Subject: Reconnaissance robot for police search teams

Hello,

We are a small firm that builds special equipment to order, each time for one police force. Several forces want a ground robot that drives up to a suspect car or parcel and shows what is there. It only looks, so it needs no arm. We expect to build about 20 a year.

It must pass a 900 mm doorway, turn round in a 1.2 m corridor and fit a van bay 900 mm long and 1,050 mm high. Please keep it under 120 kg. It carries 30 kg of changing kit, bolted down with M6 screws on a 50 mm grid. Loaded, it should reach 7 km/h, climb and hold on a 20 degree van ramp, crawl over a 50 mm sill and clear 100 mm debris. One hour of mixed driving and watching is enough.

The main view must come from at least 700 mm up, turn round and round without unwinding, and reach from 40 degrees below level to 80 above. The robot also carries the force's own radio: 100 x 84 x 30 mm, 12 V, 15 W, with two rod antennas.

Anyone beside the robot must be able to stop it by hand, and the operator by radio, without relying on software. A dead robot must be pushable. It works in rain and street dirt. It is charged indoors without being opened, with battery ventilation to EN 62485-2.

This is a mid-priced product: dependability comes first, but forces do compare offers. We have a general workshop for machining, welding, woodwork and assembly. Our regular suppliers do castings, sheet work, mouldings, printed parts, springs, electronics and coatings.

Regards

## Design

## What street, ramp and sill ask of the wheels

The nominal mass is 91 kg. Adding up the pieces gives about 103 kg, so I calculate with 133 kg loaded, or 1,305 N.

- **Ramp:** 1,305 x sin 20° + 65 N rolling = 511 N.
- **Sill:** with 60 % of the weight on one axle, lifting 345 mm tyres over 50 mm takes 783 N x 0.121 m = 95 N m from that pair alone.
- **Bump:** 2,200 N on the chassis, landing on two wheels, gives 1,100 N each. Grip of 0.7 adds 770 N sideways.

## Turning in a corridor, with room for batteries

| Choice | Option | Result |
|---|---|---|
| Running gear | Steered wheels, 30° lock | 420 / tan 30° + 387 = 1.1 m outer radius; misses the corridor |
| | Tracks | Climb more than asked, but add idlers, tensioners and special belts |
| | **Four fixed wheels, skid-steered** | Turns within a 1.05 m circle |
| Motors | In line with the axles | 221 mm each, with 160 available; tyres move out to 897 mm, too tight for a 900 mm doorway |
| | **Right-angle gearboxes, motors along the sides** | 775 mm over the tyres, batteries between |
| Batteries | Lithium | Lighter, but needs cell management |
| | **Two sealed lead, 12 V 35 Ah** | 21 kg, which the mass limit allows |

Wheelbase is 420 mm and track 640 mm. A turn on the spot then needs 0.7 x 326 N x 210 / 320 = 150 N per wheel, or 26 N m for a few seconds. A square layout would need 39 N m.

Debris clearance, floor and half a motor put the axle at least 100 + 4 + 50 = 154 mm up. The 345 mm ATV tyre puts it at 172.5 mm.

## From motor to tyre

Each 400 W motor gives 1.27 N m x 24 x 0.85 = 26 N m at the wheel, rated at 25 and for seconds 50. Four give 580 N continuously. Gearbox and coupling are good for 60 N m. A motor draws about 21 A; its controller channel gives 32 A.

A jaw coupling keeps wheel loads off the gearbox. The axle runs in two 6205 bearings, 55 mm apart. In the bump case the outer one sees 1,100 x 87.5 / 55 + 770 x 172.5 / 55 = 4.2 kN, against about 7.8 kN static rating. At the hub's keyway the 25 mm axle sees 148 N m / 1.25 cm³ = 118 MPa. With a notch factor of 2 that is 236, against some 650 MPa yield for quenched and tempered 42CrMo4; turning on the spot, which recurs, gives under a third.

The tyres at 0.7 bar are the only suspension. Inner tubes hold the air, so the bolted rim halves need no seal.

## A dry tub under an open deck

The tub is a folded 4 mm floor with welded side walls. The lid closes it on foam, and metal stops take the screws' load. Screws through the sealed walls have bonded washers.

Kit needs open fixings, so a frame of 25 mm slotted rail stands on four posts and two struts. Two channels under the lid carry the posts. With deck, case and payload at 1.7 g, shared evenly, each channel takes 383 N. At its post holes that is 191.5 N x 222 mm / 861 mm³ = 49 MPa. All on one channel makes 98, against about 170 MPa yield.

A bought protective case on the deck holds video and network units. Radio and camera ride on its lid and plug into differently coded sockets.

## A head that turns without end

A 12-way slip ring in the hollow pan spindle carries supply, control and video. The pan stepper gives 0.14 N m x 4.5 = 0.63 N m before losses, rated at 0.5; the greased seal takes about 0.2. Tilt gives 0.09 x 4 = 0.36 N m, rated at 0.3. A steel weight balances the ball, so tilt needs little holding torque.

## Stopping, pushing and charging

Key, two stop buttons, the radio stop's relay and both brake-release switches lie in series. They feed the brakes, the contactor and the controllers' enable inputs: (4 x 10 + 7) W / 24 V = 2 A for brakes and coil. The stop needs no firmware.

Each brake holds 2 x 24 = 48 N m at its wheel. One handle a side lifts two brakes by Bowden cable for pushing.

Charging needs 0.05 x 12 cells x 8 mA/Ah x 35 Ah / 1,000 = 0.17 m³/h of air. A fan run by the charger blows through filtered vents, and the charger gives no current without the fan's run signal.

## How twenty a year are made

No piece needs its own mould or die; the rims need a spinning former.

| Pieces | Material | Process |
|---|---|---|
| Tub, lid, trays, deck plate | 5052 aluminium | Laser, folded where needed; tub TIG welded |
| Motor mounts; bearing housings | 6061 aluminium | Milled; turned, seats in one chucking |
| Axles; hubs | 42CrMo4; C45 | Turned; axle seats ground, hubs broached |
| Rim halves | 5052 | Spun |
| Rails, beams, battery clamp | 6063 | Sawn, drilled |
| Struts | 304 stainless | Laser |
| Camera foot, base, drum | 6061 | Turned |
| Pan spindle | 303 stainless | Turned |
| Yoke, covers, ball | PA12 | Powder printed, painted |
| Bus bars | Copper | Sawn, drilled |
| Windows | Acrylic | Laser |

Motors, gearboxes, brakes, batteries, switchgear, tyres, case and antennas are bought.

## Leads, assembly and service

Battery leads run above the trays; leads from one side of the tub to the other go round the ends of the battery bay. Gearmotors drop into the coated tub, then the axle cartridges go in from outside. Trays, batteries, nose and wheels follow, then lid, deck, case and camera.

For service the lid lifts with its deck, a job for two people. A loom with 0.5 m of slack lets them set it down before unplugging.

## Check against the brief

| Target | Verdict |
|---|---|
| 900 mm door; 1.2 m corridor | Met: 775 mm; 1.05 m circle |
| 900 long, 1,050 high | Met: 799 and 983 mm |
| 120 kg | Met: 91 nominal, about 103 by tally |
| 30 kg, M6 on 50 mm grid | Met: nine holes behind the case, a few more round the side camera; nuts go on from below, where the posts' top plate leaves only 25 mm in places |
| 7 km/h | Met: 125 rpm gives 8.1 |
| 20° ramp | Met: 511 of 580 N; with the front pair light, the rear wheels give 29 of 50 N m peak each; brakes hold 1,113 N |
| 50 mm sill | Torque met: the other pair's push takes 0.7 x 522 N x 0.1225 m = 45 off the 95 N m, leaving 50 of 100 N m peak; grip to be tested |
| 100 mm debris | Met: 110 mm under the screw heads, a few less as the loaded tyres settle |
| One hour | About two estimated; to be tested |
| View from 700 mm, endless | Met: 890 mm at the lowest |
| 40° down, 80° up | Met for the middle of the picture: 45 and 90; but from about 43 down the yoke's own foot cuts in, and to the rear the deck hides the ground below about 40. The case straight ahead would cut in only at 51. The view to the rear sets the height of the camera foot: the tilt axis, 502 mm ahead of the deck's rear edge, has to be 502 x tan 40° = 421 mm above it, and is 431. A foot 70 mm shorter would leave 361, and the deck would hide all below about 36. Toward its rear corners, 587 mm off, the deck frame already cuts in from about 36; clearing it takes a foot 60 mm taller. Stop button, GNSS mast, side camera and tall kit still stand in that view. Whether these gaps matter is still to be asked. |
| Force's radio | Met: bracket for 100 x 84 x 30 mm, 15 W at 12 V, two rod antennas |
| Stops without software; charged without opening | Met: no firmware in the chain; deck button 588 mm up, within 440 mm of either side; charge socket outside |
| Pushing; rain; EN 62485-2 airflow | To be tested |
| Mid price | Not costed; parts and hours have to be priced |
| 20 a year | The processes suit it; workshop hours are yet to be added up |

Weak spots, still to be put to the buyer or tested:

- A square kerb above about 60 mm needs a run-up.
- The rod antennas cross the view to the right.
- Without springs, a wheel can lift on rough ground.
- The loaded centre of mass is about 335 mm up, so a hard stop at full speed on dry asphalt may lift the rear wheels. To keep them up takes 210 / 335 = 0.63 g; the front brakes, then alone, give 2 x 48 / 0.1725 = 557 N, or 0.43 g. This needs a test before release, on the level and down the ramp. If they lift far, weaker brakes must go in; holding the ramp takes only 446 of the 1,113 N. Normal braking is held to 1.5 m/s².

design.py (build123d, millimetres) builds the pieces and their assembly, and ends with product, the parts list, where each made piece names the folder of its shop programs. Its other words: bodies: what moves as one, the first standing still; joins: how the copies of a body hold; joints: a tree, each at 0 in the pose drawn; couples: gears, screws, belts and cables; rolls: how it runs on the floor; cables: drawn only; order: each copy with the way it comes from, and how far; show: about six seconds of the product at work; along: threaded on before the wire is fixed; carries: the load of its use; yearly: how many are made in a year; spec: the ratings, loads, sizes and flows of such a product; drives: what moves each axis; tools: tool points with their payload. Part 1 of 6:

FILE: design.py
"""Four-wheel skid-steer reconnaissance robot with a rail deck, an equipment case and a pan-tilt camera."""

import math

from build123d import *


def grid(xs, ys):
    return [(x, y) for y in ys for x in xs]


def both(size, middle=0):
    return (middle - size, middle + size)


def polar(radius, angle):
    return (radius * math.cos(math.radians(angle)), radius * math.sin(math.radians(angle)))


def ring(diameter, count, start=0):
    return [polar(diameter / 2, start + k * 360 / count) for k in range(count)]


def tan(angle):
    return math.tan(math.radians(angle))


# ISO metric coarse threads, clearance holes to ISO 273, holes for self-clinching nuts
PITCH = {2.5: 0.45, 3: 0.5, 4: 0.7, 5: 0.8, 6: 1, 8: 1.25, 10: 1.5, 12: 1.75, 16: 2}
TAP_DRILL = {2.5: 2.05, 3: 2.5, 4: 3.3, 5: 4.2, 6: 5, 8: 6.8, 10: 8.5}
CLEAR = {2.5: 2.9, 3: 3.4, 4: 4.5, 5: 5.5, 6: 6.6, 8: 9, 10: 11}
CLINCH_HOLE = {5: 6.4, 6: 8.7}
STANDOFF_HOLE, STANDOFF_H, INSERT_HOLE, INSERT_L = 4.2, 8, 4, 4
GLAND_D, GLAND_PITCH, GLAND_H, GLAND_THREAD = 12, 1.5, 22, 15
BIG_GLAND_D, BIG_GLAND_H, BIG_GLAND_THREAD = 25, 24, 10
SLIP, EDGE, SMALL_EDGE = 0.03, 0.5, 0.2
THIN, SHEET, PLATE, HEAVY, THICK = 2, 3, 4, 5, 6
BEND_R, CORNER_R = {THIN: 2, SHEET: 4, PLATE: 5, HEAVY: 8}, 5
SEAL_WASHER_T, SEAL_WASHER_D = 1, {3: 7.5, 4: 8.6, 5: 10, 6: 11, 8: 14}  # bonded washers under screws that pierce a sealed wall
FLAT_SEAL_T, FLAT_SEAL_GAP, FOAM_T, SEAM = 1, 0.8, 1.5, 1  # rubber under glands and foam in the camera's seams, free and fitted

# Running gear; the tyres run at 0.7 bar
TYRE_D, TYRE_W, TRACK, WHEELBASE = 345, 135, 640, 420
AXLE_Z, WHEEL_X, AXLE_Y = TYRE_D / 2, TRACK / 2, WHEELBASE / 2
CORNERS = {"front right": (-1, -1), "front left": (1, -1), "rear right": (-1, 1), "rear left": (1, 1)}
LUG_PITCHES, LUG_H, CARCASS_T = 28, 6, 4
BEAD_D = 148.8  # free; it is stretched onto its seat
RIM_SEAT_D, RIM_LIP_D, RIM_WELL_D, RIM_HALF_W, RIM_T, RIM_BEND = 152, 176, 137, 55, 2.5, 4  # 6 inch bead seat
RIM_STEP = (19, 37)
VALVE_HOLE, VALVE_ANGLES = 8.3, (180, 0, 90, 270)
TUBE_T, VALVE_D, VALVE_BORE = 0.8, 8, 3  # an inner tube holds the air, so the split rim needs no seal
VALVE_BASE_D, VALVE_BASE_H = 16, 6  # the tube's thickened patch, in which the stem is vulcanised
STUD_CIRCLE, RIM_BORE = 100, 42.2
STUDS, RIM_BOLTS = ring(STUD_CIRCLE, 4, 45), ring(STUD_CIRCLE, 4)

# Tub, nose and lid
CLEARANCE, TUB_W, TUB_H = 115, 470, 245
TUB_L, FLANGE_W, WALL_TAIL = 552, 31, 4
WALL_X, END_Y, FLOOR_Z, TUB_TOP = TUB_W / 2 - PLATE, TUB_L / 2 - PLATE, CLEARANCE + PLATE, CLEARANCE + TUB_H
RIB_X, RIB_H, GUSSET, GUSSET_YS = 68.5, 40, 50, (-150, -50, 50, 150)
NOSE_Y, NOSE_LEAN, NOSE_H = -296, 30, 210
KEY_AT, KEY_HOLE = (64, 186), 19.2
NOSE_SCREWS = grid((-192, -64, 64, 192), (14,)) + grid((-192, -64, 192), (197,))
NOSE_BAR = 26
GASKET_T, GASKET_GAP, GASKET_W, LID_STOP_D = 3, 2, 26, 12
LID_W, LID_BEND_Y, LID_REAR_Y, LID_LIP, SLOPE, SLOPE_L = 656, -312, 316, 16, 34, 112
LID_Z = TUB_TOP + GASKET_GAP
LID_TOP = LID_Z + SHEET
SIDE_SCREW_X, SIDE_SCREW_YS, END_SCREWS = 254, (-290, -100, 90, 280), grid(both(85), both(295))
LID_SCREWS = grid(both(SIDE_SCREW_X), SIDE_SCREW_YS) + END_SCREWS
PULL_RING_D, PULL_RINGS = 56, grid(both(222), (-66,))
BEAM_L, BEAM_W, BEAM_H, BEAM_T, BEAM_BOLT_X = 450, 40, 25, 3, 205

# Fittings in the tub's end walls, as (x, z)
KEY_GLAND, CHARGE_AT, CHARGE_HOLE = (-75, 318), (205, 305), 22.2
# EN 62485-2 asks for 0.17 m3/h of air while the batteries are charged; a fan behind the inlet drives 1 m3/h or more through both filter mats
AIR_INLET, AIR_OUTLET, BREATHER_D, BREATHER_BORE, BREATHER_THREAD, BREATHER_HOOD = (0, 215), (0, 322), 40, 30, 12, (56, 30)
GRILLE_BAR, BREATHER_MAT_T = (2, 3), 10
FAN, FAN_BORE, FAN_HUB_D, FAN_BLADES, FAN_SCREWS = (60, 15), 57, 26, 7, grid(both(25), both(25))  # 60 mm fan, holes on a 50 square
SHROUD, SHROUD_BORE = (64, 12), 55
BREAKER_AT, BREAKER, BREAKER_FLANGE, BREAKER_SCREWS = (130, 305), (56, 40, 30), (90, 54, 4), grid(both(37), (0,))
RELEASE_HANDLES, RELEASE_D, RELEASE_L = grid(both(185), (232,)), 16, 45
RELEASE_BOW, RELEASE_BEND, RELEASE_CORNERS = 47, 50, (28, 59)  # the sheath's bow gives 30 of slack; each brake lever needs 15

# Wheel drive: stations are measured out from the middle plane
GEARBOX_X, GEARBOX_W, GEARBOX_SIDE, GEAR_RATIO = 123, 74, 90, 24
PILOT_D, PILOT_H, BOLT_SQUARE = 70, 3, 65
DRIVE_BOLTS = grid(both(BOLT_SQUARE / 2), both(BOLT_SQUARE / 2))
MOUNT_X, MOUNT_SIDE, MOUNT_CORNER, MOUNT_THREAD = GEARBOX_X + GEARBOX_W / 2, 86, 4, 19
MOUNT_L, MOUNT_WINDOW = WALL_X - MOUNT_X, (30, 40, 7)
MOTOR_D, MOTOR_FACE, MOTOR_L, BRAKE_D, BRAKE_L, ENCODER_D, ENCODER_L = 100, 53, 102, 72, 30, 44, 15
MOTOR_BOLTS, BRAKE_BOLTS, ENCODER_BOLTS = ring(86, 4, 45), ring(60, 3, 60), ring(34, 2, 90)
BRAKE_FACE = MOTOR_FACE + MOTOR_L
ENCODER_FACE = BRAKE_FACE + BRAKE_L
LEVER_Z, LEVER_R, LEVER_T, LEVER_ANGLE = BRAKE_FACE + BRAKE_L / 2, 75, 4, 60  # the brake's hand release leans outward
COUPLING_D, COUPLING_X, COUPLING_HUB, COUPLING_BORE = 55, 164, 18, 20
WHEEL_BEARING, BEARING_X, BEARING_SPAN = (25, 52, 15), 225, 55  # 6205
HOUSING_X, HOUSING_END, HOUSING_FLANGE_D, HOUSING_FLANGE_T, HOUSING_NOSE_D = 219, 304, 114, 10, 66
BEARING_END = BEARING_X + BEARING_SPAN + WHEEL_BEARING[2]
CIRCLIP_GROOVE = (55, 2.15)  # DIN 472, 52 x 2
SEAL = (30, 40, 7)  # DIN 3760
FLANGE_ORING, ORING_GROOVE = (104, 2), (2.7, 1.5)  # the ring lies outside the bolt holes
AXLE_X, COLLAR_D, AXLE_END, AXLE_THREAD, THREAD_RELIEF = COUPLING_X + 2 * COUPLING_HUB, 31, 358, 16, (13, 3.15)
COLLAR_X = AXLE_X + COUPLING_HUB
HUB_X, HUB_L, HUB_D, HUB_FLANGE_D, HUB_FLANGE_T, HUB_WINDOW = 305, 25, 42, 122, 6, 16
HUB_FACE, HUB_WASHER = WHEEL_X - RIM_T, (17, 40, 6)  # DIN 7349; the rims' bore passes over it
HUB_KEY, HUB_KEY_SINK, HUB_KEYWAY, HUB_KEY_X = (8, 7, 20), 4, 15.8, 316  # DIN 6885 A
SHAFT_KEY, SHAFT_KEY_SINK, SHAFT_KEYWAY = (6, 6, 18), 3.5, 12.8  # DIN 6885 B, in an open keyway
INNER_SPACER, OUTER_SPACER = (25.1, 31), (46, 51.8)

# Batteries and electrics in the tub
BATTERY, BATTERY_Y, BATTERY_POSTS, POST_H = (130, 195, 160), 98.5, (42, 72), 12  # size U1, 132 x 197 at most
BATTERY_HANDLE = (42, 104, 6)
MAT_T, STOP_BAR, STOP_SCREW_X, STOP_THREAD = 3, (130, 25, 25), 42, 14
PAD_T, END_PLAY, SIDE_PAD, END_PAD = 2, 2, (380, 30), (110, 18)  # the bay is 133 x 396 between its pads; the clamp alone holds the batteries
STOP_Y = BATTERY_Y + BATTERY[1] / 2 + END_PLAY + PAD_T + STOP_BAR[1] / 2
BATTERY_Z = FLOOR_Z + MAT_T
BATTERY_TOP = BATTERY_Z + BATTERY[2]
CLAMP_L, CLAMP_W, CLAMP_H, CLAMP_T = 454, 30, 30, 3
CLAMP_PAD_T, CLAMP_PAD_GAP = 6, 4  # a foam strip, free and fitted; it evens out the two batteries' heights and presses with about 1 kN
CLAMP_Z, STOP_TOP = BATTERY_TOP + CLAMP_PAD_GAP, FLOOR_Z + STOP_BAR[2]
CLAMP_TUBE = (10, 16, CLAMP_Z - STOP_TOP)  # the bolts draw the clamp down onto these, so that it carries the foam's load only
TRAY_Z, TRAY_W, TRAY_L, TRAY_DROP, TRAY_LIP, TRAY_SCREW_DROP, TRAY_SCREW_YS = 250, 152, 480, 30, 12, 18, (-140, 0, 140)
MOTOR_SLOT_X, MOTOR_SLOT_Y, MOTOR_SLOT, LEAD_SLOT = 208, 100, (22, 44), (14, 100)
CONTROLLER, CONTROLLER_Z, CONTROLLER_HOLES = (120, 70, 28), 297, grid(both(52), both(27))
CONTACTOR_AT, FUSES_AT, FIXING_HALF, TERMINAL_HALF = (135, 165), ((165, 25), (97, 25), (192, 185)), 12, 20
BUS_BAR, BUS_X, BUS_Y, BUS_FEET, BUS_TERMINALS, INSULATOR_H = (110, 15, 5), 140, 95, both(46), (-25, 0, 25), 20
BOARD_T, BOARD_HOLE, BOARD_MARGIN = 1.6, 3.2, 5
CONTROL_BOARD, CONTROL_AT = (110, 150), (-139, 140)
CONVERTER_BOARD, CONVERTER_AT = (100, 116), (-139, -130)
CONTROL_PLUGS = {
    **{f"encoder {k + 1}": (x, -62) for k, x in enumerate((-33, 11, -11, 33))},
    **{f"brake {k + 1}": (x, -49) for k, x in enumerate((-33, 11, -11, 33))},
    "supply": (-33, 62), "key": (-11, 62), "stop": (11, 62), "coil": (33, 62),
    "drive 1": (-46, -30), "drive 2": (46, -30), "link": (46, -8), "receiver": (46, 14), "sounder": (46, 34), "release 1": (-46, 30), "release 2": (-46, 14),
}
CONVERTER_PLUGS = {"input": (-25, -49), "control": (-28, 50), "case": (20, 50)}

# Fittings on the lid: middle, then width, length and height
JUNCTION_AT, JUNCTION_BOX, CONDUIT_D, CONDUIT_Z = (-6, -215), (65, 115, 55), 18, 392
NAVIGATION_AT, NAVIGATION_BOX = (-147, 215), (80, 120, 55)
SOUNDER_AT, SOUNDER_BOX = (-125, 80), (60, 70, 45)
STOP_AT, STOP_BOX, STOP_BUTTON_D, STOP_BUTTON_Z = (-88, -60), (60, 70, 92), 40, 435
LID_BOXES = [(JUNCTION_AT, JUNCTION_BOX), (NAVIGATION_AT, NAVIGATION_BOX), (SOUNDER_AT, SOUNDER_BOX), (STOP_AT, STOP_BOX)]
BOX_INSET, BOX_LEAD_HOLE, BOX_FLOOR, BOX_WORKS = 12, 16, 8, 18
BOX_ORING = (24, 2)  # round each lead-through
BOX_SCREWS = [(x, y + dy) for (x, y), size in LID_BOXES for dy in both(size[1] / 2 - BOX_INSET)]
LID_GLANDS = grid((18, 43), (-100,))
STOP_GLAND, STOP_HOLE, STOP_BODY_L = (20, 205), 22, 35
SPACER = (6.4, 14, 8)
ANCHOR, ANCHOR_X, ANCHOR_HOLES, ANCHOR_SOCKET = (100, 130, 12), 215, grid((-35, 5), both(50)), (-20, 0)
ANCHOR_Z, ANCHOR_THREAD = LID_TOP + SPACER[2], 11
STUB_H, WHIP_L, WHIP_LEAN, WHIP_X = 70, 138, 9, -268
DATA_ANTENNA_AT, DATA_ANTENNA_H = (215, 66), 88

# Pedestal and deck
RAIL, RAIL_BORE, SLOT_W, SLOT_LIP, SLOT_ROOM, RAIL_CORE = 25, 5, 7, 2, 14, 10  # 25 series slotted profile
DECK_W, DECK_L, DECK_Y, DECK_TOP, CAP_T = 610, 700, -30, 492, 3
RAIL_Z, DECK_UNDER, SIDE_RAIL_X = DECK_TOP - RAIL / 2, DECK_TOP - RAIL, (DECK_W - RAIL) / 2
SIDE_RAIL_L, CROSS_RAIL_L, RAIL_THREAD, RAIL_COUNTERBORE = DECK_L - 2 * CAP_T, DECK_W - 2 * RAIL, 16, 11
POST_D, POST_Y, POST_XS, POST_PITCH = 36, 80, both(32), 120
POSTS, POST_THREAD = grid(POST_XS, both(POST_PITCH / 2, POST_Y)), 20
POST_Z = LID_TOP + THICK
POST_L = DECK_UNDER - THICK - POST_Z
FOOT_PLATE, HEAD_PLATE, HEAD_SCREW_X, HEAD_RAIL_HALF = (120, 176), (170, 215), 70, 95
STRUT_RAIL_Y = -135
CROSS_RAIL_YS = (DECK_Y - (SIDE_RAIL_L - RAIL) / 2, STRUT_RAIL_Y, *both(HEAD_RAIL_HALF, POST_Y), DECK_Y + (SIDE_RAIL_L - RAIL) / 2)
STRUT_X, STRUT_SPREAD, STRUT_LEG, STRUT_Y = 249, 38, 6, STRUT_RAIL_Y - RAIL / 2
STRUT_FOOT_XS, STRUT_HEAD_XS = both(8), (-2, 20)
ANCHOR_Y = STRUT_Y - SHEET - ANCHOR[1] / 2
CLEAT, CLEAT_YS, CLEAT_SCREW_Y = (25, 140, 12), both(195, DECK_Y), 50
DECK_PLATE_W, DECK_PLATE_YS, DECK_SCREW_X, DECK_GRID = 340, (-380, 190), 155, 50
DECK_TAIL_Y = DECK_Y + DECK_L / 2  # the plate's left half runs on to the rear rail
DECK_SCREWS = grid(both(DECK_SCREW_X), CROSS_RAIL_YS[:4]) + grid((DECK_PLATE_W / 2 - DECK_SCREW_X, DECK_SCREW_X), CROSS_RAIL_YS[4:])
DECK_HOLES = grid([k * DECK_GRID for k in range(3)], [k * DECK_GRID for k in (1, 2, 3)]) + grid([-k * DECK_GRID for k in (1, 2, 3)], (DECK_GRID, 3 * DECK_GRID))
PLATE_TOP = DECK_TOP + SHEET
# On the deck's rear edge, behind the case: a stop button that a palm strikes from above, and the GNSS antenna
DECK_STOP_AT, DECK_STOP_BOX, DECK_GLAND_HOLE = (50, 262), (60, 70, 60), 24
DECK_STOP_SCREWS = grid(DECK_STOP_AT[:1], both(DECK_STOP_BOX[1] / 2 - BOX_INSET, DECK_STOP_AT[1]))
MAST_AT, MAST_D, MAST_L, GNSS_ANTENNA, GNSS_STUD = (140, 262), 20, 145, (60, 20), 14
GNSS_LEAD_AT = (MAST_AT[0] - 24, MAST_AT[1])

# Equipment case and radio
CASE, CASE_Y, CASE_R, CASE_WALL, CASE_SEAM = (304, 390, 165), -210, 40, 4, 119
CASE_RIM, CASE_RIM_H, CASE_NECK, CASE_NECK_H, CASE_BEVEL, CASE_LID_BEVEL = 11, 8, 6, 6, 24, (24, 27)
LATCH_YS, LATCH_W, LATCH_RIB, HANDLE_HALF, HANDLE_Z, HANDLE_L, HANDLE_DROOP = both(125), 44, 5, 62, 86, 52, 40
CASE_FOOT_ANGLES, CASE_FOOT_H = (35, 62), 42
HINGE_OUT, HINGE_D, HINGE_PIN = 16, 14, (5, 50)
DAMPERS, DAMPER_D, DAMPER_H = grid(both(85), both(110)), 20, 6
CASE_Z = PLATE_TOP + DAMPER_H
CASE_TOP = CASE_Z + CASE[2]
CONDUIT_AT, CASE_GLANDS = (105, JUNCTION_AT[1] - CASE_Y), grid((20, 45), (140,))
REAR_GLAND_X, REAR_GLAND_Z = 30, 55
# Radio and camera ride on the case's lid and plug into it, behind the camera: M12 connectors to IEC 61076-2, coded differently
LID_SOCKETS, LID_SOCKET_D, LID_SOCKET_THREAD, LID_SOCKET_L = grid((22, 54), (152,)), 16, 11, 15
PLUG_THREAD, PLUG_D, PLUG_H, PLUG_L, RADIO_PLUG_ANGLE = (12, 8), 12, 17, 32, 225
CASE_TRAY_W, CASE_TRAY_YS, CASE_TRAY_Z = 186, (-164, 122), CASE_Z + CASE_WALL + SPACER[2]
CASE_UNITS = {"Video encoder": ((0, -125), (110, 70, 28)), "Network switch": ((0, -45), (120, 70, 26)), "Link converter": ((0, 20), (90, 44, 22))}
CASE_BOARD, CASE_BOARD_AT = (130, 50), (0, 78)
CASE_PLUGS = {
    **{name: (x, 14) for name, x in (("radio", -44), ("link", -22), ("side camera", 0), ("navigation", 20), ("camera", 42))},
    **{name: (x, -14) for name, x in (("switch", -22), ("encoder", -2), ("converter", 18), ("supply", 42))},
}
RADIO, RADIO_Z, RADIO_HOLES, RADIO_ANTENNA_HALF = (30, 100, 84), 638, grid(both(38), (-28, 0)), 38
ANTENNA_D, ANTENNA_L, ANTENNA_LEAN, SOCKET_H = 20, 172, 9, 10
BRACKET_X, BRACKET_YS, BRACKET_DROP = -170, (-262, -118), 66

# Side camera
SIDE_CAMERA_AT, SIDE_CAMERA, SIDE_YAW, SIDE_TILT = (-121, 55, 663), (96, 70, 80), 20, 15
SIDE_L = SIDE_CAMERA[2] - THICK
SIDE_WINDOW_D, SIDE_APERTURE, SIDE_WINDOW_Z = 38, 32, SIDE_CAMERA[2] - SHEET  # lens and lamp have a window each
SIDE_BARREL_D, SIDE_LENS_D, LENS_COLLAR_T, LENS_COLLAR_GAP = 30, 22, 3, 2.2  # foam between lens and window, free and fitted
SIDE_CORNER, SIDE_GROOVES, SIDE_GROOVE = 6, (50, 57, 64), (3, 1.5)
SIDE_WALL, SIDE_FLOOR, SIDE_POCKET_R, SIDE_SCREWS = 5, 15, 17, grid(both(42), both(29))
SIDE_UNITS, SIDE_UNIT_D, SIDE_UNIT_HALF, SIDE_GLAND = both(21), 36, 12, (0, -21)
SIDE_PIVOTS, SIDE_PIVOT_Z, SIDE_THREAD, BEZEL_THREAD, SIDE_SWING = both(14), 7.5, 10, 11, 12
SIDE_CORD, SIDE_CORD_OUT, SIDE_CORD_GROOVE = 1.5, 2, (2, 1.15)  # O-ring under the bezel
SIDE_BRACKET_W, SIDE_BRACKET_FOOT, SIDE_FOOT_Y = 40, 113, 28

# Pan-tilt camera: heights are measured up from the underside of its base
CAMERA_Y, CAMERA_Z, BASE_D, BASE_H, DRUM_D, DRUM_Z, BAND_TOP, DRUM_TOP = -182, 766, 129, 36, 124, 37, 52, 94
TILT_Z, BALL_R, SLOT_HALF, SCOOP_Z, CHEEK_Y = 160, 57, 40, 101, 46
FOOT_T, NECK_D, BAND_GROOVE_Z, BAND_GROOVE = 11, 114, 44, (1.3, 0.5)
DRUM_SEAM_Z, DRUM_SEAM = 80, (0.8, 0.4)
NECK_BORE, NECK_THREAD, BASE_RECESS_D = 80, 16, 126.4
# A greased V-ring V-110L sits in a groove of the base, and its lip runs on the bare underside of the drum with about 0.2 N m; weep holes drain the groove's wet side
SEAL_GROOVE, SEAL_GROOVE_Z, V_RING, V_RING_SQUEEZE = (111, 126), 28, (6.5, 5.5, 1), 0.3
V_RING_BORE = 108.6  # under its seat; free, the ring's bore is 99
WEEP_D, WEEP_ANGLES = 2.5, (0, 65, 130)
VENT_D, VENT_R, VENT_ANGLE, VENT_Z, VENT_PATCH = 3, 50, 110, -18, (10, 0.5)  # the sealed camera breathes through a membrane in its foot
FOOT_Z, NECK_Z = -SEAM - FOOT_T, CASE_TOP + SHEET - CAMERA_Z
CAMERA_BOLTS, FOOT_SCREWS, BACKING = ring(96, 4, 45), ring(121, 4), (180, 200)
LEAD_ANGLE, LEAD_Z = 20, 15
LEAD_HOLE = 16  # it passes the lead's PH-6 plug, 14.5 across its corners
BASE_ROOM_D, BASE_DECK, BOSS_D, BOSS_TOP, BASE_LIP_D, FOOT_SPIGOT, FOOT_THREAD, BOARD_THREAD = 113, 4, 39, 60, 28, 2, 9, 8
BASE_STEP_D, BASE_STEP_Z = 106, 25  # it leaves a wall round the seal's groove
PAN_BEARING, PAN_BEARING_Z, PAN_CLIP_GROOVE = (20, 32, 7), 35, (33.7, 1.3)  # 6804
PAN_CLIP = (2.4, 1.2)  # a spiral ring has no lugs, and clears the spindle's shoulder by 2.7
PAN_SPACER, PAN_OUTER_SPACER = (20.1, 23.5), (28.5, 31.8)
PAN_STACK_TOP = PAN_BEARING_Z + 3 * PAN_BEARING[2]
DRUM_ROOM_D, DRUM_HOLLOW_D, DRUM_DECK_Z, DRUM_DECK = 118, 119, 65, 5
DRUM_FLOOR = DRUM_DECK_Z + DRUM_DECK
SPINDLE_Z, SPINDLE_BORE, SPINDLE_FLANGE, SPINDLE_PILOT, SPINDLE_FLAT, SPINDLE_SCREWS = 12, 13.5, (39, 4), 3, 9.2, ring(31, 4, 45)
SPINDLE_MOUTH = 1.5  # it leads the slip ring's bush in, and its wires out
BELT_PITCH, BELT_W, BELT_T, PITCH_LINE, GROOVE_D, GROOVE_SINK = 2, 6, 0.63, 0.254, 1.2, 0.16  # 2GT
PAN_TEETH, PAN_PINION, TILT_TEETH, TILT_PINION, PAN_CENTRES, TILT_CENTRES = 90, 20, 60, 15, 38.3, 75  # six teeth of each pinion are in mesh
PAN_PULLEY_W, PAN_MAGNET, PAN_MAGNET_HOLE, PAN_MAGNET_AT = 8, (6, 12), 6.1, (0, -22)  # 26 mT at the home sensor, which needs 6.8
PAN_PULLEY_Z = PAN_BEARING_Z - PAN_BEARING[2] - PAN_PULLEY_W
PAN_MOTOR, TILT_MOTOR, STEPPER_PILOT = (35, 26, 26), (28, 45, 23), 22  # NEMA 14 and 11: side, length, hole square
TAKE_UP = 0.6  # each motor slides so far in its slots to tension its belt
PAN_MOTOR_SCREWS, PAN_PLATE_EARS = grid(both(PAN_MOTOR[2] / 2), both(PAN_MOTOR[2] / 2)), grid((-6,), both(24))
PINION_HOLE, HEAD_POCKET = 17.5, (6.5, 2)
PAN_LEAD_HOLE, PAN_LEAD_AT = 12, (-28, 34)  # it passes the motor's PH-4 plug, 10.8 across its corners
CAMERA_BOARD, CAMERA_BOARD_SCREWS, CAMERA_BOARD_LIFT, SLIP_RING_SCREWS = (32, 106), ring(86, 3, 90), 4, ring(21, 2, 90)
RING_PLUG_ANGLE = -70
CAMERA_PLUGS = {"supply": polar(40, LEAD_ANGLE), "pan": (-35, 28), "ring": polar(40, RING_PLUG_ANGLE)}
HEAD_BOARD, HEAD_BOARD_AT, HEAD_BOARD_SCREWS = (54, 22), (0, 28), grid(both(22), (0,))
HEAD_PLUGS = {"ring 1": (7.5, -5.5), "ring 2": (-6.5, -5.5), "motor": (11.5, 5.5), "sensor": (1.5, 5.5), "block": (-10, 5.5)}
YOKE_LEGS, LEG_W, LEG_TOP, MOTOR_PLATE_T = grid(both(22), both(50)), 8, 100, 3
COVER_T, COVER_SEAT_Y, COVER_BOSS_D, COVER_DIMPLE, COVER_POST_D = 2.5, 50, 20, (6, 1), 8
COVER_SCREWS = grid(both(25), (112, TILT_Z)) + [(0, TILT_Z + 30)]
TILT_BEARING, TILT_FLANGE, TILT_SEAT_D = (15, 24, 5), (26, 1.1), 24.03  # F6802
BALL_HALF, BALL_GAP, BALL_T, BALL_SPLIT, BALL_FRONT, TILT_POSE = 38.5, 1.5, 3, 28, 51, 35
TILT_RANGE = (-45, 90)  # from level
STOP_PIN_R, STOP_GROOVE, OVERRUN = 30, (4.4, 3), 2  # a pin in the cheek ends the tilt just past its range
BALL_LAND, BALL_GASKET = (45.5, 34.5), (49, 38.3)  # radius and half width
WINDOW_D, APERTURE_D = 44, 36
BALL_SEAT_Y, BALL_SIDE_Y, BALL_BOSS_Y, FACE_SCREWS, FACE_SEAT = 36.5, 33, 28, grid(both(26), both(28)), 34
TRUNNION_Y, TRUNNION_COLLAR, TRUNNION_SCREWS, TILT_PULLEY_W = CHEEK_Y + TILT_FLANGE[1], (17.5, 0.9), grid(both(4.3), (0,)), 7
TRUNNION_THREAD, TRUNNION_BORE, TRUNNION_HEAD, TRUNNION_FLATS, TRUNNION_COUNTERBORE = 12, 9, 3, 14, 6  # M12 x 1; the bore passes the block's SH-6 plug, 7.6 across its corners
TRUNNION_NUT = (15, 4)
BUSH_L, BUSH_SLIT, BLOCK_LEAD_D, DESICCANT = 6, 0.2, 2.5, (28, 36, 6)
TILT_PULLEY_Y = TRUNNION_Y + TRUNNION_COLLAR[1]
TILT_MAGNET, TILT_SENSOR_R, TILT_SENSOR = (4, 2), 22, (5, 8, 3)
BLOCK, BLOCK_FRONT, BLOCK_SCREWS = (58, 32, 41), 44, grid((-4, 16), (0,))  # zoom camera block
BALANCE_WEIGHT, BALANCE_X = (28, 16), -48  # it brings the ball's centre of mass onto the tilt axis


def pulley_d(teeth):
    return teeth * BELT_PITCH / math.pi - 2 * PITCH_LINE


def board_holes(size):
    return grid(both(size[0] / 2 - BOARD_MARGIN), both(size[1] / 2 - BOARD_MARGIN))


def shifted(spots, by):
    return [(x + by[0], y + by[1]) for x, y in spots]


def unit_holes(middle, size):
    return grid(both(size[0] / 2 - BOX_INSET, middle[0]), (middle[1],))


SWITCHGEAR_SCREWS = grid(both(FIXING_HALF, CONTACTOR_AT[0]), CONTACTOR_AT[1:]) + [(x, y + d) for x, y in FUSES_AT for d in both(FIXING_HALF)]
INSULATORS = grid([BUS_X + x for x in BUS_FEET], both(BUS_Y))
STANDOFFS = shifted(board_holes(CONTROL_BOARD), CONTROL_AT) + shifted(board_holes(CONVERTER_BOARD), CONVERTER_AT)
ANCHOR_SCREWS = [(side * (ANCHOR_X + x), ANCHOR_Y + y) for side in (-1, 1) for x, y in ANCHOR_HOLES]
BEAM_BOLTS = grid(both(BEAM_BOLT_X), both(POST_PITCH / 2, POST_Y))
HEAD_SCREWS = grid(both(HEAD_SCREW_X), both(HEAD_RAIL_HALF, POST_Y))
CLEAT_SCREWS = grid(both(SIDE_RAIL_X), [y + d for y in CLEAT_YS for d in both(CLEAT_SCREW_Y)])
CASE_UNIT_SCREWS = [spot for middle, size in CASE_UNITS.values() for spot in unit_holes(middle, size)]
CASE_STANDOFFS, HEAD_BOARD_HOLES = shifted(board_holes(CASE_BOARD), CASE_BOARD_AT), shifted(HEAD_BOARD_SCREWS, HEAD_BOARD_AT)
CAMERA_ON_CASE = (0, CAMERA_Y - CASE_Y)

# Planes and frames that several pieces share
NOSE = Plane((0, NOSE_Y, CLEARANCE), x_dir=(1, 0, 0), z_dir=(0, *polar(-1, NOSE_LEAN)))
LID_SLOPE = Plane((0, LID_BEND_Y, SHEET / 2), x_dir=(1, 0, 0), z_dir=(0, *polar(1, 90 + SLOPE))).offset(SHEET / 2)
SIDE_VIEW = Pos(*SIDE_CAMERA_AT) * Rot(0, 0, -SIDE_YAW) * Rot(0, SIDE_TILT - 90, 0) * Pos(0, 0, -SIDE_CAMERA[2] / 2)
SIDE_PIVOT = (SIDE_VIEW * Pos(0, SIDE_CAMERA[1] / 2, SIDE_PIVOT_Z)).position
SIDE_STAND = Pos(SIDE_PIVOT.X, SIDE_PIVOT.Y, PLATE_TOP) * Rot(0, 0, -SIDE_YAW)
SIDE_STAND_H = SIDE_PIVOT.Z - PLATE_TOP
SIDE_FOOT_YS = (SIDE_FOOT_Y, (CROSS_RAIL_YS[3] - SIDE_PIVOT.Y) / polar(1, SIDE_YAW)[0])
SIDE_STAND_SCREWS = [tuple((SIDE_STAND * Pos(0, y)).position)[:2] for y in SIDE_FOOT_YS]
VALVE_SEAT = Plane(((RIM_WELL_D + RIM_SEAT_D) / 4 - RIM_T / 2, 0, sum(RIM_STEP) / 2), x_dir=(0, 1, 0), z_dir=(RIM_STEP[0] - RIM_STEP[1], 0, (RIM_SEAT_D - RIM_WELL_D) / 2)).offset(RIM_T / 2)


# Features that many pieces use


def level(z):
    return Plane.XY.offset(z)


def under(z):
    """The plane of a face that looks down; x and y read as from above, with y turned round."""
    return Plane((0, 0, z), x_dir=(1, 0, 0), z_dir=(0, 0, -1))


def flipped(spots):
    return [(x, -y) for x, y in spots]


def outline(points, plane=Plane.XZ):
    with BuildSketch(plane) as sketch:
        Polygon(*points, align=None)
    return sketch.sketch


def discs(plane, spots, d):
    with BuildSketch(plane) as sketch:
        with Locations(*spots):
            Circle(d / 2)
    return sketch.sketch


def panel(plane, w, h, r=0, spots=((0, 0),)):
    with BuildSketch(plane) as sketch:
        with Locations(*spots):
            RectangleRounded(w, h, r) if r else Rectangle(w, h)
    return sketch.sketch


def hexagon(plane, across_flats, spots=((0, 0),)):
    with BuildSketch(plane) as sketch:
        with Locations(*spots):
            RegularPolygon(across_flats / 2, 6, major_radius=False)
    return sketch.sketch


def slot(plane, length, width, spots=((0, 0),), angle=0):
    with BuildSketch(plane) as sketch:
        with Locations(*spots):
            SlotOverall(length, width, rotation=angle)
    return sketch.sketch


def strip(points, t, r, plane):
    """The section of a bent sheet about its middle line, with the inner radius r at each bend."""
    line = [Vector(*p) for p in points]
    ways = [(b - a).normalized() for a, b in zip(line, line[1:])]
    mitres = [Vector(-(a + b).Y, (a + b).X) / (1 + a.dot(b)) * t / 2 for a, b in zip([ways[0], *ways], [*ways, ways[-1]])]
    with BuildSketch(plane) as sketch:
        Polygon(*[p + m for p, m in zip(line, mitres)], *[p - m for p, m in zip(line, mitres)][::-1], align=None)
        for p, m, a, b in zip(line[1:], mitres[1:], ways, ways[1:]):
            inward = m if a.cross(b).Z > 0 else -m
            fillet(sketch.vertices().sort_by_distance(p - inward)[0], r + t)
            fillet(sketch.vertices().sort_by_distance(p + inward)[0], r)
    return sketch.sketch


def round_corners(part, t, r=CORNER_R):
    """The free corners of a bent sheet."""
    fillet(part.edges().filter_by(GeomType.LINE).filter_by(lambda edge: abs(edge.length - t) < 1e-3), r)


def holes(plane, spots, d, depth):
    extrude(discs(plane, spots, d), -depth, dir=plane.z_dir, mode=Mode.SUBTRACT)


def bosses(plane, spots, d, height):
    extrude(discs(plane, spots, d), height, dir=plane.z_dir)


def drill_depth(size, thread):
    return thread + 3 * PITCH[size]


def tapped(plane, spots, size, thread):
    """Blind tapped holes: the thread, and under it the core hole with the drill's point."""
    core, deep = TAP_DRILL[size] / 2, drill_depth(size, thread)
    cut = Solid.revolve(outline([(0, 0), (size / 2, 0), (size / 2, -thread), (core, -thread), (core, -deep), (0, -deep - core * tan(31))]).face(), 360, Axis.Z)
    add([plane.location * Pos(*spot) * cut for spot in spots], mode=Mode.SUBTRACT)


def sleeve(bore, outside, length, edge=0):
    with BuildPart() as part:
        bosses(Plane.XY, [(0, 0)], outside, length)
        holes(level(length), [(0, 0)], bore, length)
        if edge:
            chamfer(part.edges().filter_by(GeomType.CIRCLE), edge)
    return part.part


CENTRE = [(0, 0)]


# Tub, nose and lid


def end_wall(end, spot):
    """A place on the outside of the tub's front (-1) or rear (1) wall; its own y points down."""
    return Plane((spot[0], end * TUB_L / 2, spot[1]), x_dir=(end, 0, 0), z_dir=(0, end, 0))


def make_tub_floor():
    y, z, reach = TUB_L / 2 - PLATE / 2, TUB_H - PLATE / 2, TUB_L / 2 + FLANGE_W
    front, rear = Plane.XZ.offset(TUB_L / 2).shift_origin((0, -TUB_L / 2, -CLEARANCE)), Plane.XZ.offset(-END_Y).shift_origin((0, END_Y, -CLEARANCE))
    with BuildPart() as part:
        extrude(strip([(-reach, z), (-y, z), (-y, PLATE / 2), (y, PLATE / 2), (y, z), (reach, z)], PLATE, BEND_R[PLATE], Plane.YZ), WALL_X, both=True)
        holes(level(TUB_H), END_SCREWS, CLINCH_HOLE[6], PLATE)
        holes(level(PLATE), grid(both(STOP_SCREW_X), both(STOP_Y)), CLEAR[6], PLATE)
        holes(front, [KEY_GLAND], GLAND_D + 0.3, PLATE)
        holes(front, [AIR_INLET], BREATHER_D + 0.5, PLATE)
        holes(front, shifted(FAN_SCREWS, AIR_INLET), CLEAR[4], PLATE)
        holes(rear, [AIR_OUTLET], BREATHER_D + 0.5, PLATE)
        holes(rear, [CHARGE_AT], CHARGE_HOLE, PLATE)
        holes(rear, RELEASE_HANDLES, RELEASE_D + 0.3, PLATE)
        holes(rear, shifted(BREAKER_SCREWS, BREAKER_AT), CLEAR[5], PLATE)
        extrude(panel(rear, BREAKER[0] + 0.6, BREAKER[1] + 0.6, 4, [BREAKER_AT]), -PLATE, mode=Mode.SUBTRACT)
    return part.part


def make_left_wall():
    reach, tail, bend = TUB_L / 2 + FLANGE_W, TUB_L / 2 + WALL_TAIL, TUB_H - PLATE - BEND_R[PLATE]
    toe, brow = NOSE_Y + SHEET / polar(1, NOSE_LEAN)[0], polar(NOSE_H, NOSE_LEAN)[0] + SHEET / 2
    tip, shoulder = toe - brow * tan(NOSE_LEAN), bend - 2 * PLATE
    outside = Plane.YZ.offset(PLATE)
    with BuildPart() as part:
        extrude(outline([(toe, 0), (tail, 0), (tail, shoulder - reach + tail), (reach, shoulder), (reach, bend), (-reach, bend), (-reach, shoulder),
                         (tip + (shoulder - brow) / tan(SLOPE), shoulder), (tip, brow)], Plane.YZ), PLATE, dir=(1, 0, 0))
        extrude(strip([(PLATE / 2, shoulder), (PLATE / 2, TUB_H - PLATE / 2), (PLATE + FLANGE_W, TUB_H - PLATE / 2)], PLATE, BEND_R[PLATE], Plane.XZ), reach, both=True)
        for y in both(AXLE_Y):
            holes(outside, [(y, AXLE_Z - CLEARANCE)], PILOT_D + 0.5, PLATE)
            holes(outside, shifted(DRIVE_BOLTS, (y, AXLE_Z - CLEARANCE)), CLEAR[8], PLATE)
        holes(outside, grid(TRAY_SCREW_YS, (TRAY_Z - TRAY_SCREW_DROP - CLEARANCE,)), CLEAR[5], PLATE)
        holes(outside, shifted(CONTROLLER_HOLES, (0, CONTROLLER_Z - CLEARANCE)), CLEAR[4], PLATE)
        holes(level(TUB_H), grid((SIDE_SCREW_X - WALL_X,), SIDE_SCREW_YS), CLINCH_HOLE[6], PLATE)
    return part.part


def make_right_wall():
    with BuildPart() as part:
        add(mirror(make_left_wall(), Plane.YZ, mode=Mode.PRIVATE))
    return part.part


def make_rib():
    relief = 2 * PLATE
    with BuildPart() as part:
        extrude(outline([(-END_Y, RIB_H), (-END_Y, relief), (relief - END_Y, 0), (END_Y - relief, 0), (END_Y, relief), (END_Y, RIB_H)], Plane.XY), PLATE, dir=(0, 0, 1))
    return part.part


def make_gusset():
    relief = 2 * PLATE
    with BuildPart() as part:
        extrude(outline([(relief, 0), (GUSSET, 0), (GUSSET, relief), (relief, GUSSET), (0, GUSSET), (0, relief)], Plane.XY), PLATE, dir=(0, 0, 1))
    return part.part


def make_nose_frame():
    with BuildPart() as part:
        with BuildSketch():
            with Locations((0, NOSE_H / 2)):
                Rectangle(2 * WALL_X, NOSE_H - 2 * THIN)
                RectangleRounded(2 * (WALL_X - NOSE_BAR), NOSE_H - 2 * NOSE_BAR, 15, mode=Mode.SUBTRACT)
            with Locations(KEY_AT):
                Circle(15, mode=Mode.SUBTRACT)
        extrude(amount=PLATE)
        holes(level(PLATE), NOSE_SCREWS, CLINCH_HOLE[6], PLATE)
    return part.part


def make_nose_plate():
    with BuildPart() as part:
        extrude(panel(Plane.XY, TUB_W, NOSE_H, 3, [(0, NOSE_H / 2)]), SHEET)
        holes(level(SHEET), NOSE_SCREWS, CLEAR[6], SHEET)
        holes(level(SHEET), [KEY_AT], KEY_HOLE, SHEET)
    return part.part


def make_lid():
    run, drop = polar(SLOPE_L, SLOPE)
    middle, top = SHEET / 2, level(SHEET)
    with BuildPart() as part:
        extrude(strip([(LID_REAR_Y - middle, SHEET - LID_LIP), (LID_REAR_Y - middle, middle), (LID_BEND_Y, middle), (LID_BEND_Y - run, middle - drop)],
                      SHEET, BEND_R[SHEET], Plane.YZ), LID_W / 2, both=True)
        round_corners(part, SHEET)
        holes(top, LID_SCREWS + BEAM_BOLTS + [DATA_ANTENNA_AT], CLEAR[6], SHEET)
        holes(top, POSTS, CLEAR[8], SHEET)
        holes(top, ANCHOR_SCREWS, CLEAR[5], SHEET)
        holes(top, BOX_SCREWS, CLEAR[4], SHEET)
        holes(top, [spot for spot, _ in LID_BOXES], BOX_LEAD_HOLE, SHEET)
        holes(top, LID_GLANDS + [STOP_GLAND], GLAND_D + 0.3, SHEET)
        holes(LID_SLOPE, PULL_RINGS, CLEAR[6], SHEET)
    return part.part


def make_lid_gasket():
    w, l = TUB_W + 2 * FLANGE_W, TUB_L + 2 * FLANGE_W
    with BuildPart() as part:
        extrude(panel(Plane.XY, w, l, 5), GASKET_T)
        extrude(panel(Plane.XY, w - 2 * GASKET_W, l - 2 * GASKET_W, 5), GASKET_T, mode=Mode.SUBTRACT)
        holes(level(GASKET_T), LID_SCREWS, LID_STOP_D - EDGE, GASKET_T)
    return part.part


def make_lid_stop():
    """It lies in the gasket round a lid screw and takes the screw's load."""
    return sleeve(CLEAR[6], LID_STOP_D, GASKET_GAP)


def make_corner_seal():
    """Sealant in the groove between an end flange and the wall's bend, level with both."""
    r = PLATE + BEND_R[PLATE]
    with BuildPart() as part:
        with BuildSketch(Plane.XZ):
            Rectangle(r, PLATE, align=(Align.MIN, Align.MAX))
            with Locations((r, -r)):
                Circle(r, mode=Mode.SUBTRACT)
        extrude(amount=GASKET_W / 2, both=True)
    return part.part


def channel(length, w, h, wall):
    """A stock channel along X, its back on z = 0."""
    with BuildPart() as part:
        with BuildSketch(Plane.YZ):
            Rectangle(w, h, align=(Align.CENTER, Align.MIN))
            with Locations((0, wall)):
                Rectangle(w - 2 * wall, h, align=(Align.CENTER, Align.MIN), mode=Mode.SUBTRACT)
        extrude(amount=length / 2, both=True)
    return part.part


def make_lid_beam():
    with BuildPart() as part:
        add(channel(BEAM_L, BEAM_W, BEAM_H, BEAM_T))
        holes(level(BEAM_T), grid(POST_XS, (0,)), CLEAR[8], BEAM_T)
        holes(level(BEAM_T), grid(both(BEAM_BOLT_X), (0,)), CLEAR[6], BEAM_T)
    return part.part


def make_fan_shroud():
    """It stands the fan off the wall, clear of the breather's nut, so that the fan draws through the breather only."""
    side, t = SHROUD
    with BuildPart() as part:
        extrude(panel(Plane.XY, side, side, CORNER_R), t)
        holes(level(t), CENTRE, SHROUD_BORE, t)
        holes(level(t), FAN_SCREWS, CLEAR[4], t)
    return part.part


# Battery bay and trays


def make_battery_mat():
    with BuildPart() as part:
        extrude(panel(Plane.XY, BATTERY[0] - 6, 2 * STOP_Y - STOP_BAR[1] - 2, 5), MAT_T)
    return part.part


def battery_pad(size):
    with BuildPart() as part:
        extrude(panel(Plane.XY, *size), PAD_T)
    return part.part


def make_side_pad():
    return battery_pad(SIDE_PAD)


def make_end_pad():
    return battery_pad(END_PAD)


def make_clamp_pad():
    with BuildPart() as part:
        extrude(panel(Plane.XY, SIDE_PAD[0], CLAMP_W), CLAMP_PAD_T)
    return part.part


def make_battery_stop():
    with BuildPart() as part:
        extrude(panel(Plane.XY, *STOP_BAR[:2]), STOP_BAR[2])
        holes(level(STOP_BAR[2]), CENTRE, 8, STOP_BAR[2])
        tapped(under(0), grid(both(STOP_SCREW_X), (0,)), 6, STOP_THREAD)
    return part.part


def make_battery_clamp():
    with BuildPart() as part:
        add(channel(CLAMP_L, CLAMP_W, CLAMP_H, CLAMP_T))
        holes(level(CLAMP_T), grid(both(STOP_Y), (0,)), CLEAR[8], CLAMP_T)
    return part.part


def make_clamp_tube():
    return sleeve(*CLAMP_TUBE)


MOTOR_SLOTS, LEAD_SLOTS = grid((MOTOR_SLOT_X - WALL_X,), both(MOTOR_SLOT_Y)), [(GEARBOX_X - WALL_X, 0)]


def tray():
    """A shelf that hangs on the left wall: the wall is at x = 0, the top face at z = 0."""
    middle = -THIN / 2
    with BuildPart() as part:
        extrude(strip([(middle, -TRAY_DROP), (middle, middle), (-TRAY_W - middle, middle), (-TRAY_W - middle, TRAY_LIP)], THIN, BEND_R[THIN], Plane.XZ), TRAY_L / 2, both=True)
        round_corners(part, THIN)
        holes(Plane.YZ, grid(TRAY_SCREW_YS, (-TRAY_SCREW_DROP,)), CLINCH_HOLE[5], THIN)
        extrude(slot(Plane.XY, MOTOR_SLOT[1], MOTOR_SLOT[0], MOTOR_SLOTS, 90), -THIN, mode=Mode.SUBTRACT)
        extrude(slot(Plane.XY, LEAD_SLOT[1], LEAD_SLOT[0], LEAD_SLOTS, 90), -THIN, mode=Mode.SUBTRACT)
    return part.part


def make_power_tray():
    with BuildPart() as part:
        add(tray())
        holes(Plane.XY, shifted(SWITCHGEAR_SCREWS, (-WALL_X, 0)), CLEAR[4], THIN)
        holes(Plane.XY, shifted(INSULATORS, (-WALL_X, 0)), CLEAR[5], THIN)
    return part.part


def make_board_tray():
    with BuildPart() as part:
        add(tray())
        holes(Plane.XY, [(-x - WALL_X, -y) for x, y in STANDOFFS], STANDOFF_HOLE, THIN)
    return part.part


def make_bus_bar():
    with BuildPart() as part:
        extrude(panel(Plane.XY, *BUS_BAR[:2]), BUS_BAR[2])
        holes(level(BUS_BAR[2]), grid(BUS_FEET, (0,)), CLEAR[5], BUS_BAR[2])
        holes(level(BUS_BAR[2]), grid(BUS_TERMINALS, (0,)), 5, BUS_BAR[2])
    return part.part


def square_board(size):
    with BuildPart() as part:
        extrude(panel(Plane.XY, *size), BOARD_T)
        holes(level(BOARD_T), board_holes(size), BOARD_HOLE, BOARD_T)
    return part.part


def make_control_board():
    return square_board(CONTROL_BOARD)


def make_converter_board():
    return square_board(CONVERTER_BOARD)


# Wheel drive


def mount_outline():
    with BuildSketch() as sketch:
        Rectangle(MOUNT_SIDE, MOUNT_SIDE)
        chamfer(sketch.vertices(), MOUNT_CORNER)
    return sketch.sketch


def make_motor_mount():
    with BuildPart() as part:
        extrude(mount_outline(), MOUNT_L)
        holes(level(MOUNT_L), CENTRE, PILOT_D, MOUNT_L)
        chamfer(part.edges().filter_by(GeomType.CIRCLE), EDGE)
        extrude(panel(Plane.YZ, *MOUNT_WINDOW, [(0, MOUNT_L / 2)]), MOUNT_SIDE, mode=Mode.SUBTRACT)
        tapped(level(MOUNT_L), DRIVE_BOLTS, 8, MOUNT_THREAD)
        tapped(under(0), DRIVE_BOLTS, 8, MOUNT_THREAD)
    return part.part


HOUSING_L, SPIGOT_L, SEAT_L = HOUSING_END - HOUSING_X, TUB_W / 2 - HOUSING_X, BEARING_END - HOUSING_X
HOUSING_SPIGOT = [((PILOT_D - SLIP) / 2 - 1, 0), ((PILOT_D - SLIP) / 2, 1), ((PILOT_D - SLIP) / 2, SPIGOT_L), (HOUSING_FLANGE_D / 2, SPIGOT_L)]
HOUSING_NOSE = [(HOUSING_FLANGE_D / 2, SPIGOT_L + HOUSING_FLANGE_T - 1), (HOUSING_FLANGE_D / 2 - 1, SPIGOT_L + HOUSING_FLANGE_T), (HOUSING_NOSE_D / 2 + 3, SPIGOT_L + HOUSING_FLANGE_T),
                (HOUSING_NOSE_D / 2, SPIGOT_L + HOUSING_FLANGE_T + 3), (HOUSING_NOSE_D / 2, HOUSING_L - 3), (HOUSING_NOSE_D / 2 - 3, HOUSING_L)]

HOUSING_BORE = [(WHEEL_BEARING[1] / 2 + 1, 0), (WHEEL_BEARING[1] / 2, 1), (WHEEL_BEARING[1] / 2, SEAT_L), (SEAL[1] / 2, SEAT_L), (SEAL[1] / 2, HOUSING_L - 1), (SEAL[1] / 2 + 1, HOUSING_L)]


def make_bearing_housing():
    groove = sum(FLANGE_ORING)
    with BuildPart() as part:
        revolve(outline(HOUSING_SPIGOT + HOUSING_NOSE + HOUSING_BORE[::-1]), Axis.Z)
        holes(level(BEARING_X - HOUSING_X), CENTRE, *CIRCLIP_GROOVE)
        add(Pos(0, 0, SPIGOT_L) * sleeve(groove - ORING_GROOVE[0], groove + ORING_GROOVE[0], ORING_GROOVE[1]), mode=Mode.SUBTRACT)
        holes(level(SPIGOT_L + HOUSING_FLANGE_T), DRIVE_BOLTS, CLEAR[8], HOUSING_FLANGE_T)
    return part.part


AXLE_L, AXLE_SHOULDER, AXLE_COLLAR = AXLE_END - AXLE_X, HUB_X + HUB_L - 2 - AXLE_X, (COLLAR_X - AXLE_X, BEARING_X - AXLE_X)
SEAT_D, SEAT_END = WHEEL_BEARING[0] + 0.01, BEARING_END - AXLE_X  # k6
SHAFT_KEY_SEAT = slot(Plane.YZ.offset(COUPLING_BORE / 2 - SHAFT_KEY_SINK), SHAFT_KEY[2] + SHAFT_KEY[0] + 1, SHAFT_KEY[0], [(0, COUPLING_HUB / 2)], 90)
HUB_KEY_SEAT = slot(Plane.YZ.offset(WHEEL_BEARING[0] / 2 - HUB_KEY_SINK), HUB_KEY[2], HUB_KEY[0], [(0, HUB_KEY_X - AXLE_X)], 90)


def make_axle():
    tail, seat, slide, thread, relief = (COUPLING_BORE - SLIP) / 2, SEAT_D / 2, (WHEEL_BEARING[0] - SLIP) / 2, AXLE_THREAD / 2, THREAD_RELIEF[0] / 2
    with BuildPart() as part:
        revolve(outline([(0, 0), (tail - 1, 0), (tail, 1), (tail, AXLE_COLLAR[0]), (COLLAR_D / 2, AXLE_COLLAR[0]), (COLLAR_D / 2, AXLE_COLLAR[1]), (seat, AXLE_COLLAR[1]), (seat, SEAT_END),
                         (slide, SEAT_END), (slide, AXLE_SHOULDER - 1), (slide - 1, AXLE_SHOULDER), (relief, AXLE_SHOULDER), (relief, AXLE_SHOULDER + THREAD_RELIEF[1]),
                         (thread, AXLE_SHOULDER + THREAD_RELIEF[1]), (thread, AXLE_L - 1.5), (thread - 1.5, AXLE_L), (0, AXLE_L)]), Axis.Z)
        extrude(SHAFT_KEY_SEAT, COLLAR_D / 2, mode=Mode.SUBTRACT)
        extrude(HUB_KEY_SEAT, HUB_KEY[1], mode=Mode.SUBTRACT)
    return part.part


SPACER_L, SEAL_SLEEVE = BEARING_SPAN - WHEEL_BEARING[2], (WHEEL_BEARING[0], SEAL[0], HUB_X - BEARING_END)


def make_inner_spacer():
    return sleeve(*INNER_SPACER, SPACER_L, EDGE)


def make_outer_spacer():
    return sleeve(*OUTER_SPACER, SPACER_L, EDGE)


def make_seal_sleeve():
    return sleeve(*SEAL_SLEEVE, EDGE)


HUB_FLANGE = (HUB_FACE - HUB_FLANGE_T - HUB_X, HUB_FACE - HUB_X)


def make_hub():
    with BuildPart() as part:
        add(sleeve(WHEEL_BEARING[0], HUB_D, HUB_L, EDGE))
        add(Pos(0, 0, HUB_FLANGE[0]) * sleeve(HUB_D, HUB_FLANGE_D, HUB_FLANGE_T))
        holes(level(HUB_FLANGE[1]), STUDS, 10, HUB_FLANGE_T)
        holes(level(HUB_FLANGE[1]), RIM_BOLTS, HUB_WINDOW, HUB_FLANGE_T)
        extrude(panel(Plane.XY, HUB_KEYWAY, HUB_KEY[0], spots=[(HUB_KEYWAY / 2, 0)]), HUB_L, mode=Mode.SUBTRACT)
    return part.part


RIM_LINE = [(RIM_BORE / 2, RIM_T / 2), ((RIM_WELL_D - RIM_T) / 2, RIM_T / 2), ((RIM_WELL_D - RIM_T) / 2, RIM_STEP[0]), ((RIM_SEAT_D - RIM_T) / 2, RIM_STEP[1]),
            ((RIM_SEAT_D - RIM_T) / 2, RIM_HALF_W + RIM_T / 2), (RIM_LIP_D / 2, RIM_HALF_W + RIM_T / 2)]


def make_inner_rim():
    with BuildPart() as part:
        revolve(strip(RIM_LINE, RIM_T, RIM_BEND, Plane.XZ), Axis.Z)
        holes(level(RIM_T), STUDS, CLEAR[10], RIM_T)
        holes(level(RIM_T), RIM_BOLTS, CLEAR[6], RIM_T)
    return part.part


def make_outer_rim():
    with BuildPart() as part:
        add(make_inner_rim())
        holes(VALVE_SEAT.offset(1), CENTRE, VALVE_HOLE, RIM_T + 2)
    return part.part


def tyre_lining():
    """The three arcs of the carcass's inside, from the bead to the crown, as (radius, width)."""
    tread, half = TYRE_D / 2 - LUG_H, TYRE_W / 2
    spots = [(BEAD_D / 2 + 8, RIM_HALF_W - 9), (tread - 61, half - 4 - CARCASS_T), (tread - 42, half - 1 - CARCASS_T), (tread - 24, 56.5),
             (tread - 8 - CARCASS_T, 43), (tread - 2 - CARCASS_T, 22), (tread - CARCASS_T, 0)]
    return [spots[k:k + 3] for k in (0, 2, 4)]


def make_tyre():
    seat, crown, half = BEAD_D / 2, TYRE_D / 2, TYRE_W / 2
    tread = crown - LUG_H
    # Each row of knobs: its section as (radius, width), its middle and its length as shares of the pitch
    rows = [([(tread - 2, 0), (crown, 0), (crown - 0.4, 9), (tread - 2, 10)], 0, 0.62),
            ([(tread - 3, 13), (crown - 0.8, 14), (crown - 3, 28), (tread - 5, 29)], 0.5, 0.66),
            ([(tread - 6, 31), (crown - 4, 33), (crown - 9.5, 47), (tread - 11, 45)], 0, 0.66),
            ([(tread - 13, 47), (crown - 12, 51), (crown - 21, 60.5), (crown - 33, 66), (crown - 40, 65), (crown - 38, 62), (tread - 21, 55)], 0.5, 0.6)]
    with BuildPart() as part:
        with BuildSketch(Plane.XZ):
            with BuildLine():
                ThreePointArc((tread, 0), (tread - 2, 23), (tread - 8, 45))
                ThreePointArc((tread - 8, 45), (tread - 22, 60), (tread - 42, half - 1))
                ThreePointArc((tread - 42, half - 1), (tread - 61, half - 4), (RIM_LIP_D / 2 + 1, RIM_HALF_W))
                Polyline((RIM_LIP_D / 2 + 1, RIM_HALF_W), (seat + 4.5, RIM_HALF_W), (seat, RIM_HALF_W - 4.5), (seat, RIM_HALF_W - 11), tyre_lining()[0][0])
                for arc in tyre_lining():
                    ThreePointArc(*arc)
                Line((tread - CARCASS_T, 0), (tread, 0))
            make_face()
            mirror(about=Plane.XZ)
        revolve(axis=Axis.Z)
        step, knobs = 360 / LUG_PITCHES, []
        for points, start, share in rows:
            sections = [points[1:] + flipped(points[:1:-1])] if points[0][1] == 0 else [points, flipped(points)]
            for section in sections:
                knob = Solid.revolve(outline(section).face(), share * step, Axis.Z)
                knobs += [Rot(0, 0, (k + start - share / 2) * step) * knob for k in range(LUG_PITCHES)]
        add(knobs)
    return part.part


def make_inner_tube():
    """Inflated: it lies against the tyre and in the rim's well, and bridges the joint of the rim's halves."""
    well, seat = RIM_WELL_D / 2, RIM_SEAT_D / 2
    with BuildPart() as part:
        with BuildSketch(Plane.XZ) as section:
            with BuildLine():
                Polyline((TYRE_D / 2 - LUG_H - CARCASS_T, 0), (well, 0), (well, RIM_STEP[0] - RIM_T / 10), (seat, RIM_STEP[1] - RIM_T / 10), (seat, RIM_HALF_W - 11), tyre_lining()[0][0])
                for arc in tyre_lining():
                    ThreePointArc(*arc)
            make_face()
            mirror(about=Plane.XZ)
            offset(section.face(), -TUBE_T, kind=Kind.INTERSECTION, mode=Mode.SUBTRACT)
        revolve(axis=Axis.Z)
        bosses(VALVE_SEAT.offset(-RIM_T - VALVE_BASE_H), CENTRE, VALVE_BASE_D, VALVE_BASE_H - TUBE_T / 4)
        holes(VALVE_SEAT, CENTRE, VALVE_D + SLIP, RIM_T + VALVE_BASE_H)
    return part.part


# Pedestal and deck


def make_foot_plate():
    with BuildPart() as part:
        extrude(panel(Plane.XY, *FOOT_PLATE, 10), THICK)
        holes(level(THICK), shifted(POSTS, (0, -POST_Y)), CLEAR[8], THICK)
        extrude(panel(Plane.XY, 60, 60, 10), THICK, mode=Mode.SUBTRACT)
    return part.part


def make_post():
    with BuildPart() as part:
        bosses(Plane.XY, CENTRE, POST_D, POST_L)
        chamfer(part.edges().filter_by(GeomType.CIRCLE), EDGE)
        tapped(level(POST_L), CENTRE, 8, POST_THREAD)
        tapped(under(0), CENTRE, 8, POST_THREAD)
    return part.part


def make_mast():
    with BuildPart() as part:
        bosses(Plane.XY, CENTRE, MAST_D, MAST_L)
        tapped(level(MAST_L), CENTRE, 8, POST_THREAD)
        tapped(under(0), CENTRE, 8, POST_THREAD)
    return part.part


def make_head_plate():
    with BuildPart() as part:
        extrude(panel(Plane.XY, *HEAD_PLATE, 10), THICK)
        holes(level(THICK), shifted(POSTS, (0, -POST_Y)), CLEAR[8], THICK)
        holes(level(THICK), shifted(HEAD_SCREWS, (0, -POST_Y)), CLEAR[5], THICK)
        extrude(panel(Plane.XY, 90, 70, 15), THICK, mode=Mode.SUBTRACT)
    return part.part


def rail_section():
    """The corners of the slotted profile, slot after slot."""
    face, lip, core = RAIL / 2, RAIL / 2 - SLOT_LIP, RAIL_CORE / 2
    half = [(face - 1, face), (SLOT_W / 2, face), (SLOT_W / 2, lip), (SLOT_ROOM / 2, lip), (SLOT_ROOM / 2, SLOT_ROOM / 2 + 1.5), (core - 1.5, core)]
    side = half + [(-x, y) for x, y in half[::-1]]
    return side + [(-y, x) for x, y in side] + [(-x, -y) for x, y in side] + [(y, -x) for x, y in side]


def rail(length):
    with BuildPart() as part:
        extrude(outline(rail_section(), Plane.YZ), length / 2, both=True)
        holes(Plane.YZ.offset(length / 2), CENTRE, RAIL_BORE, length)
    return part.part


RAIL_SIDE, RAIL_HOLES, RAIL_SINK = Plane.XZ.offset(RAIL / 2), grid([y - DECK_Y for y in CROSS_RAIL_YS], (0,)), (RAIL - RAIL_CORE) / 2
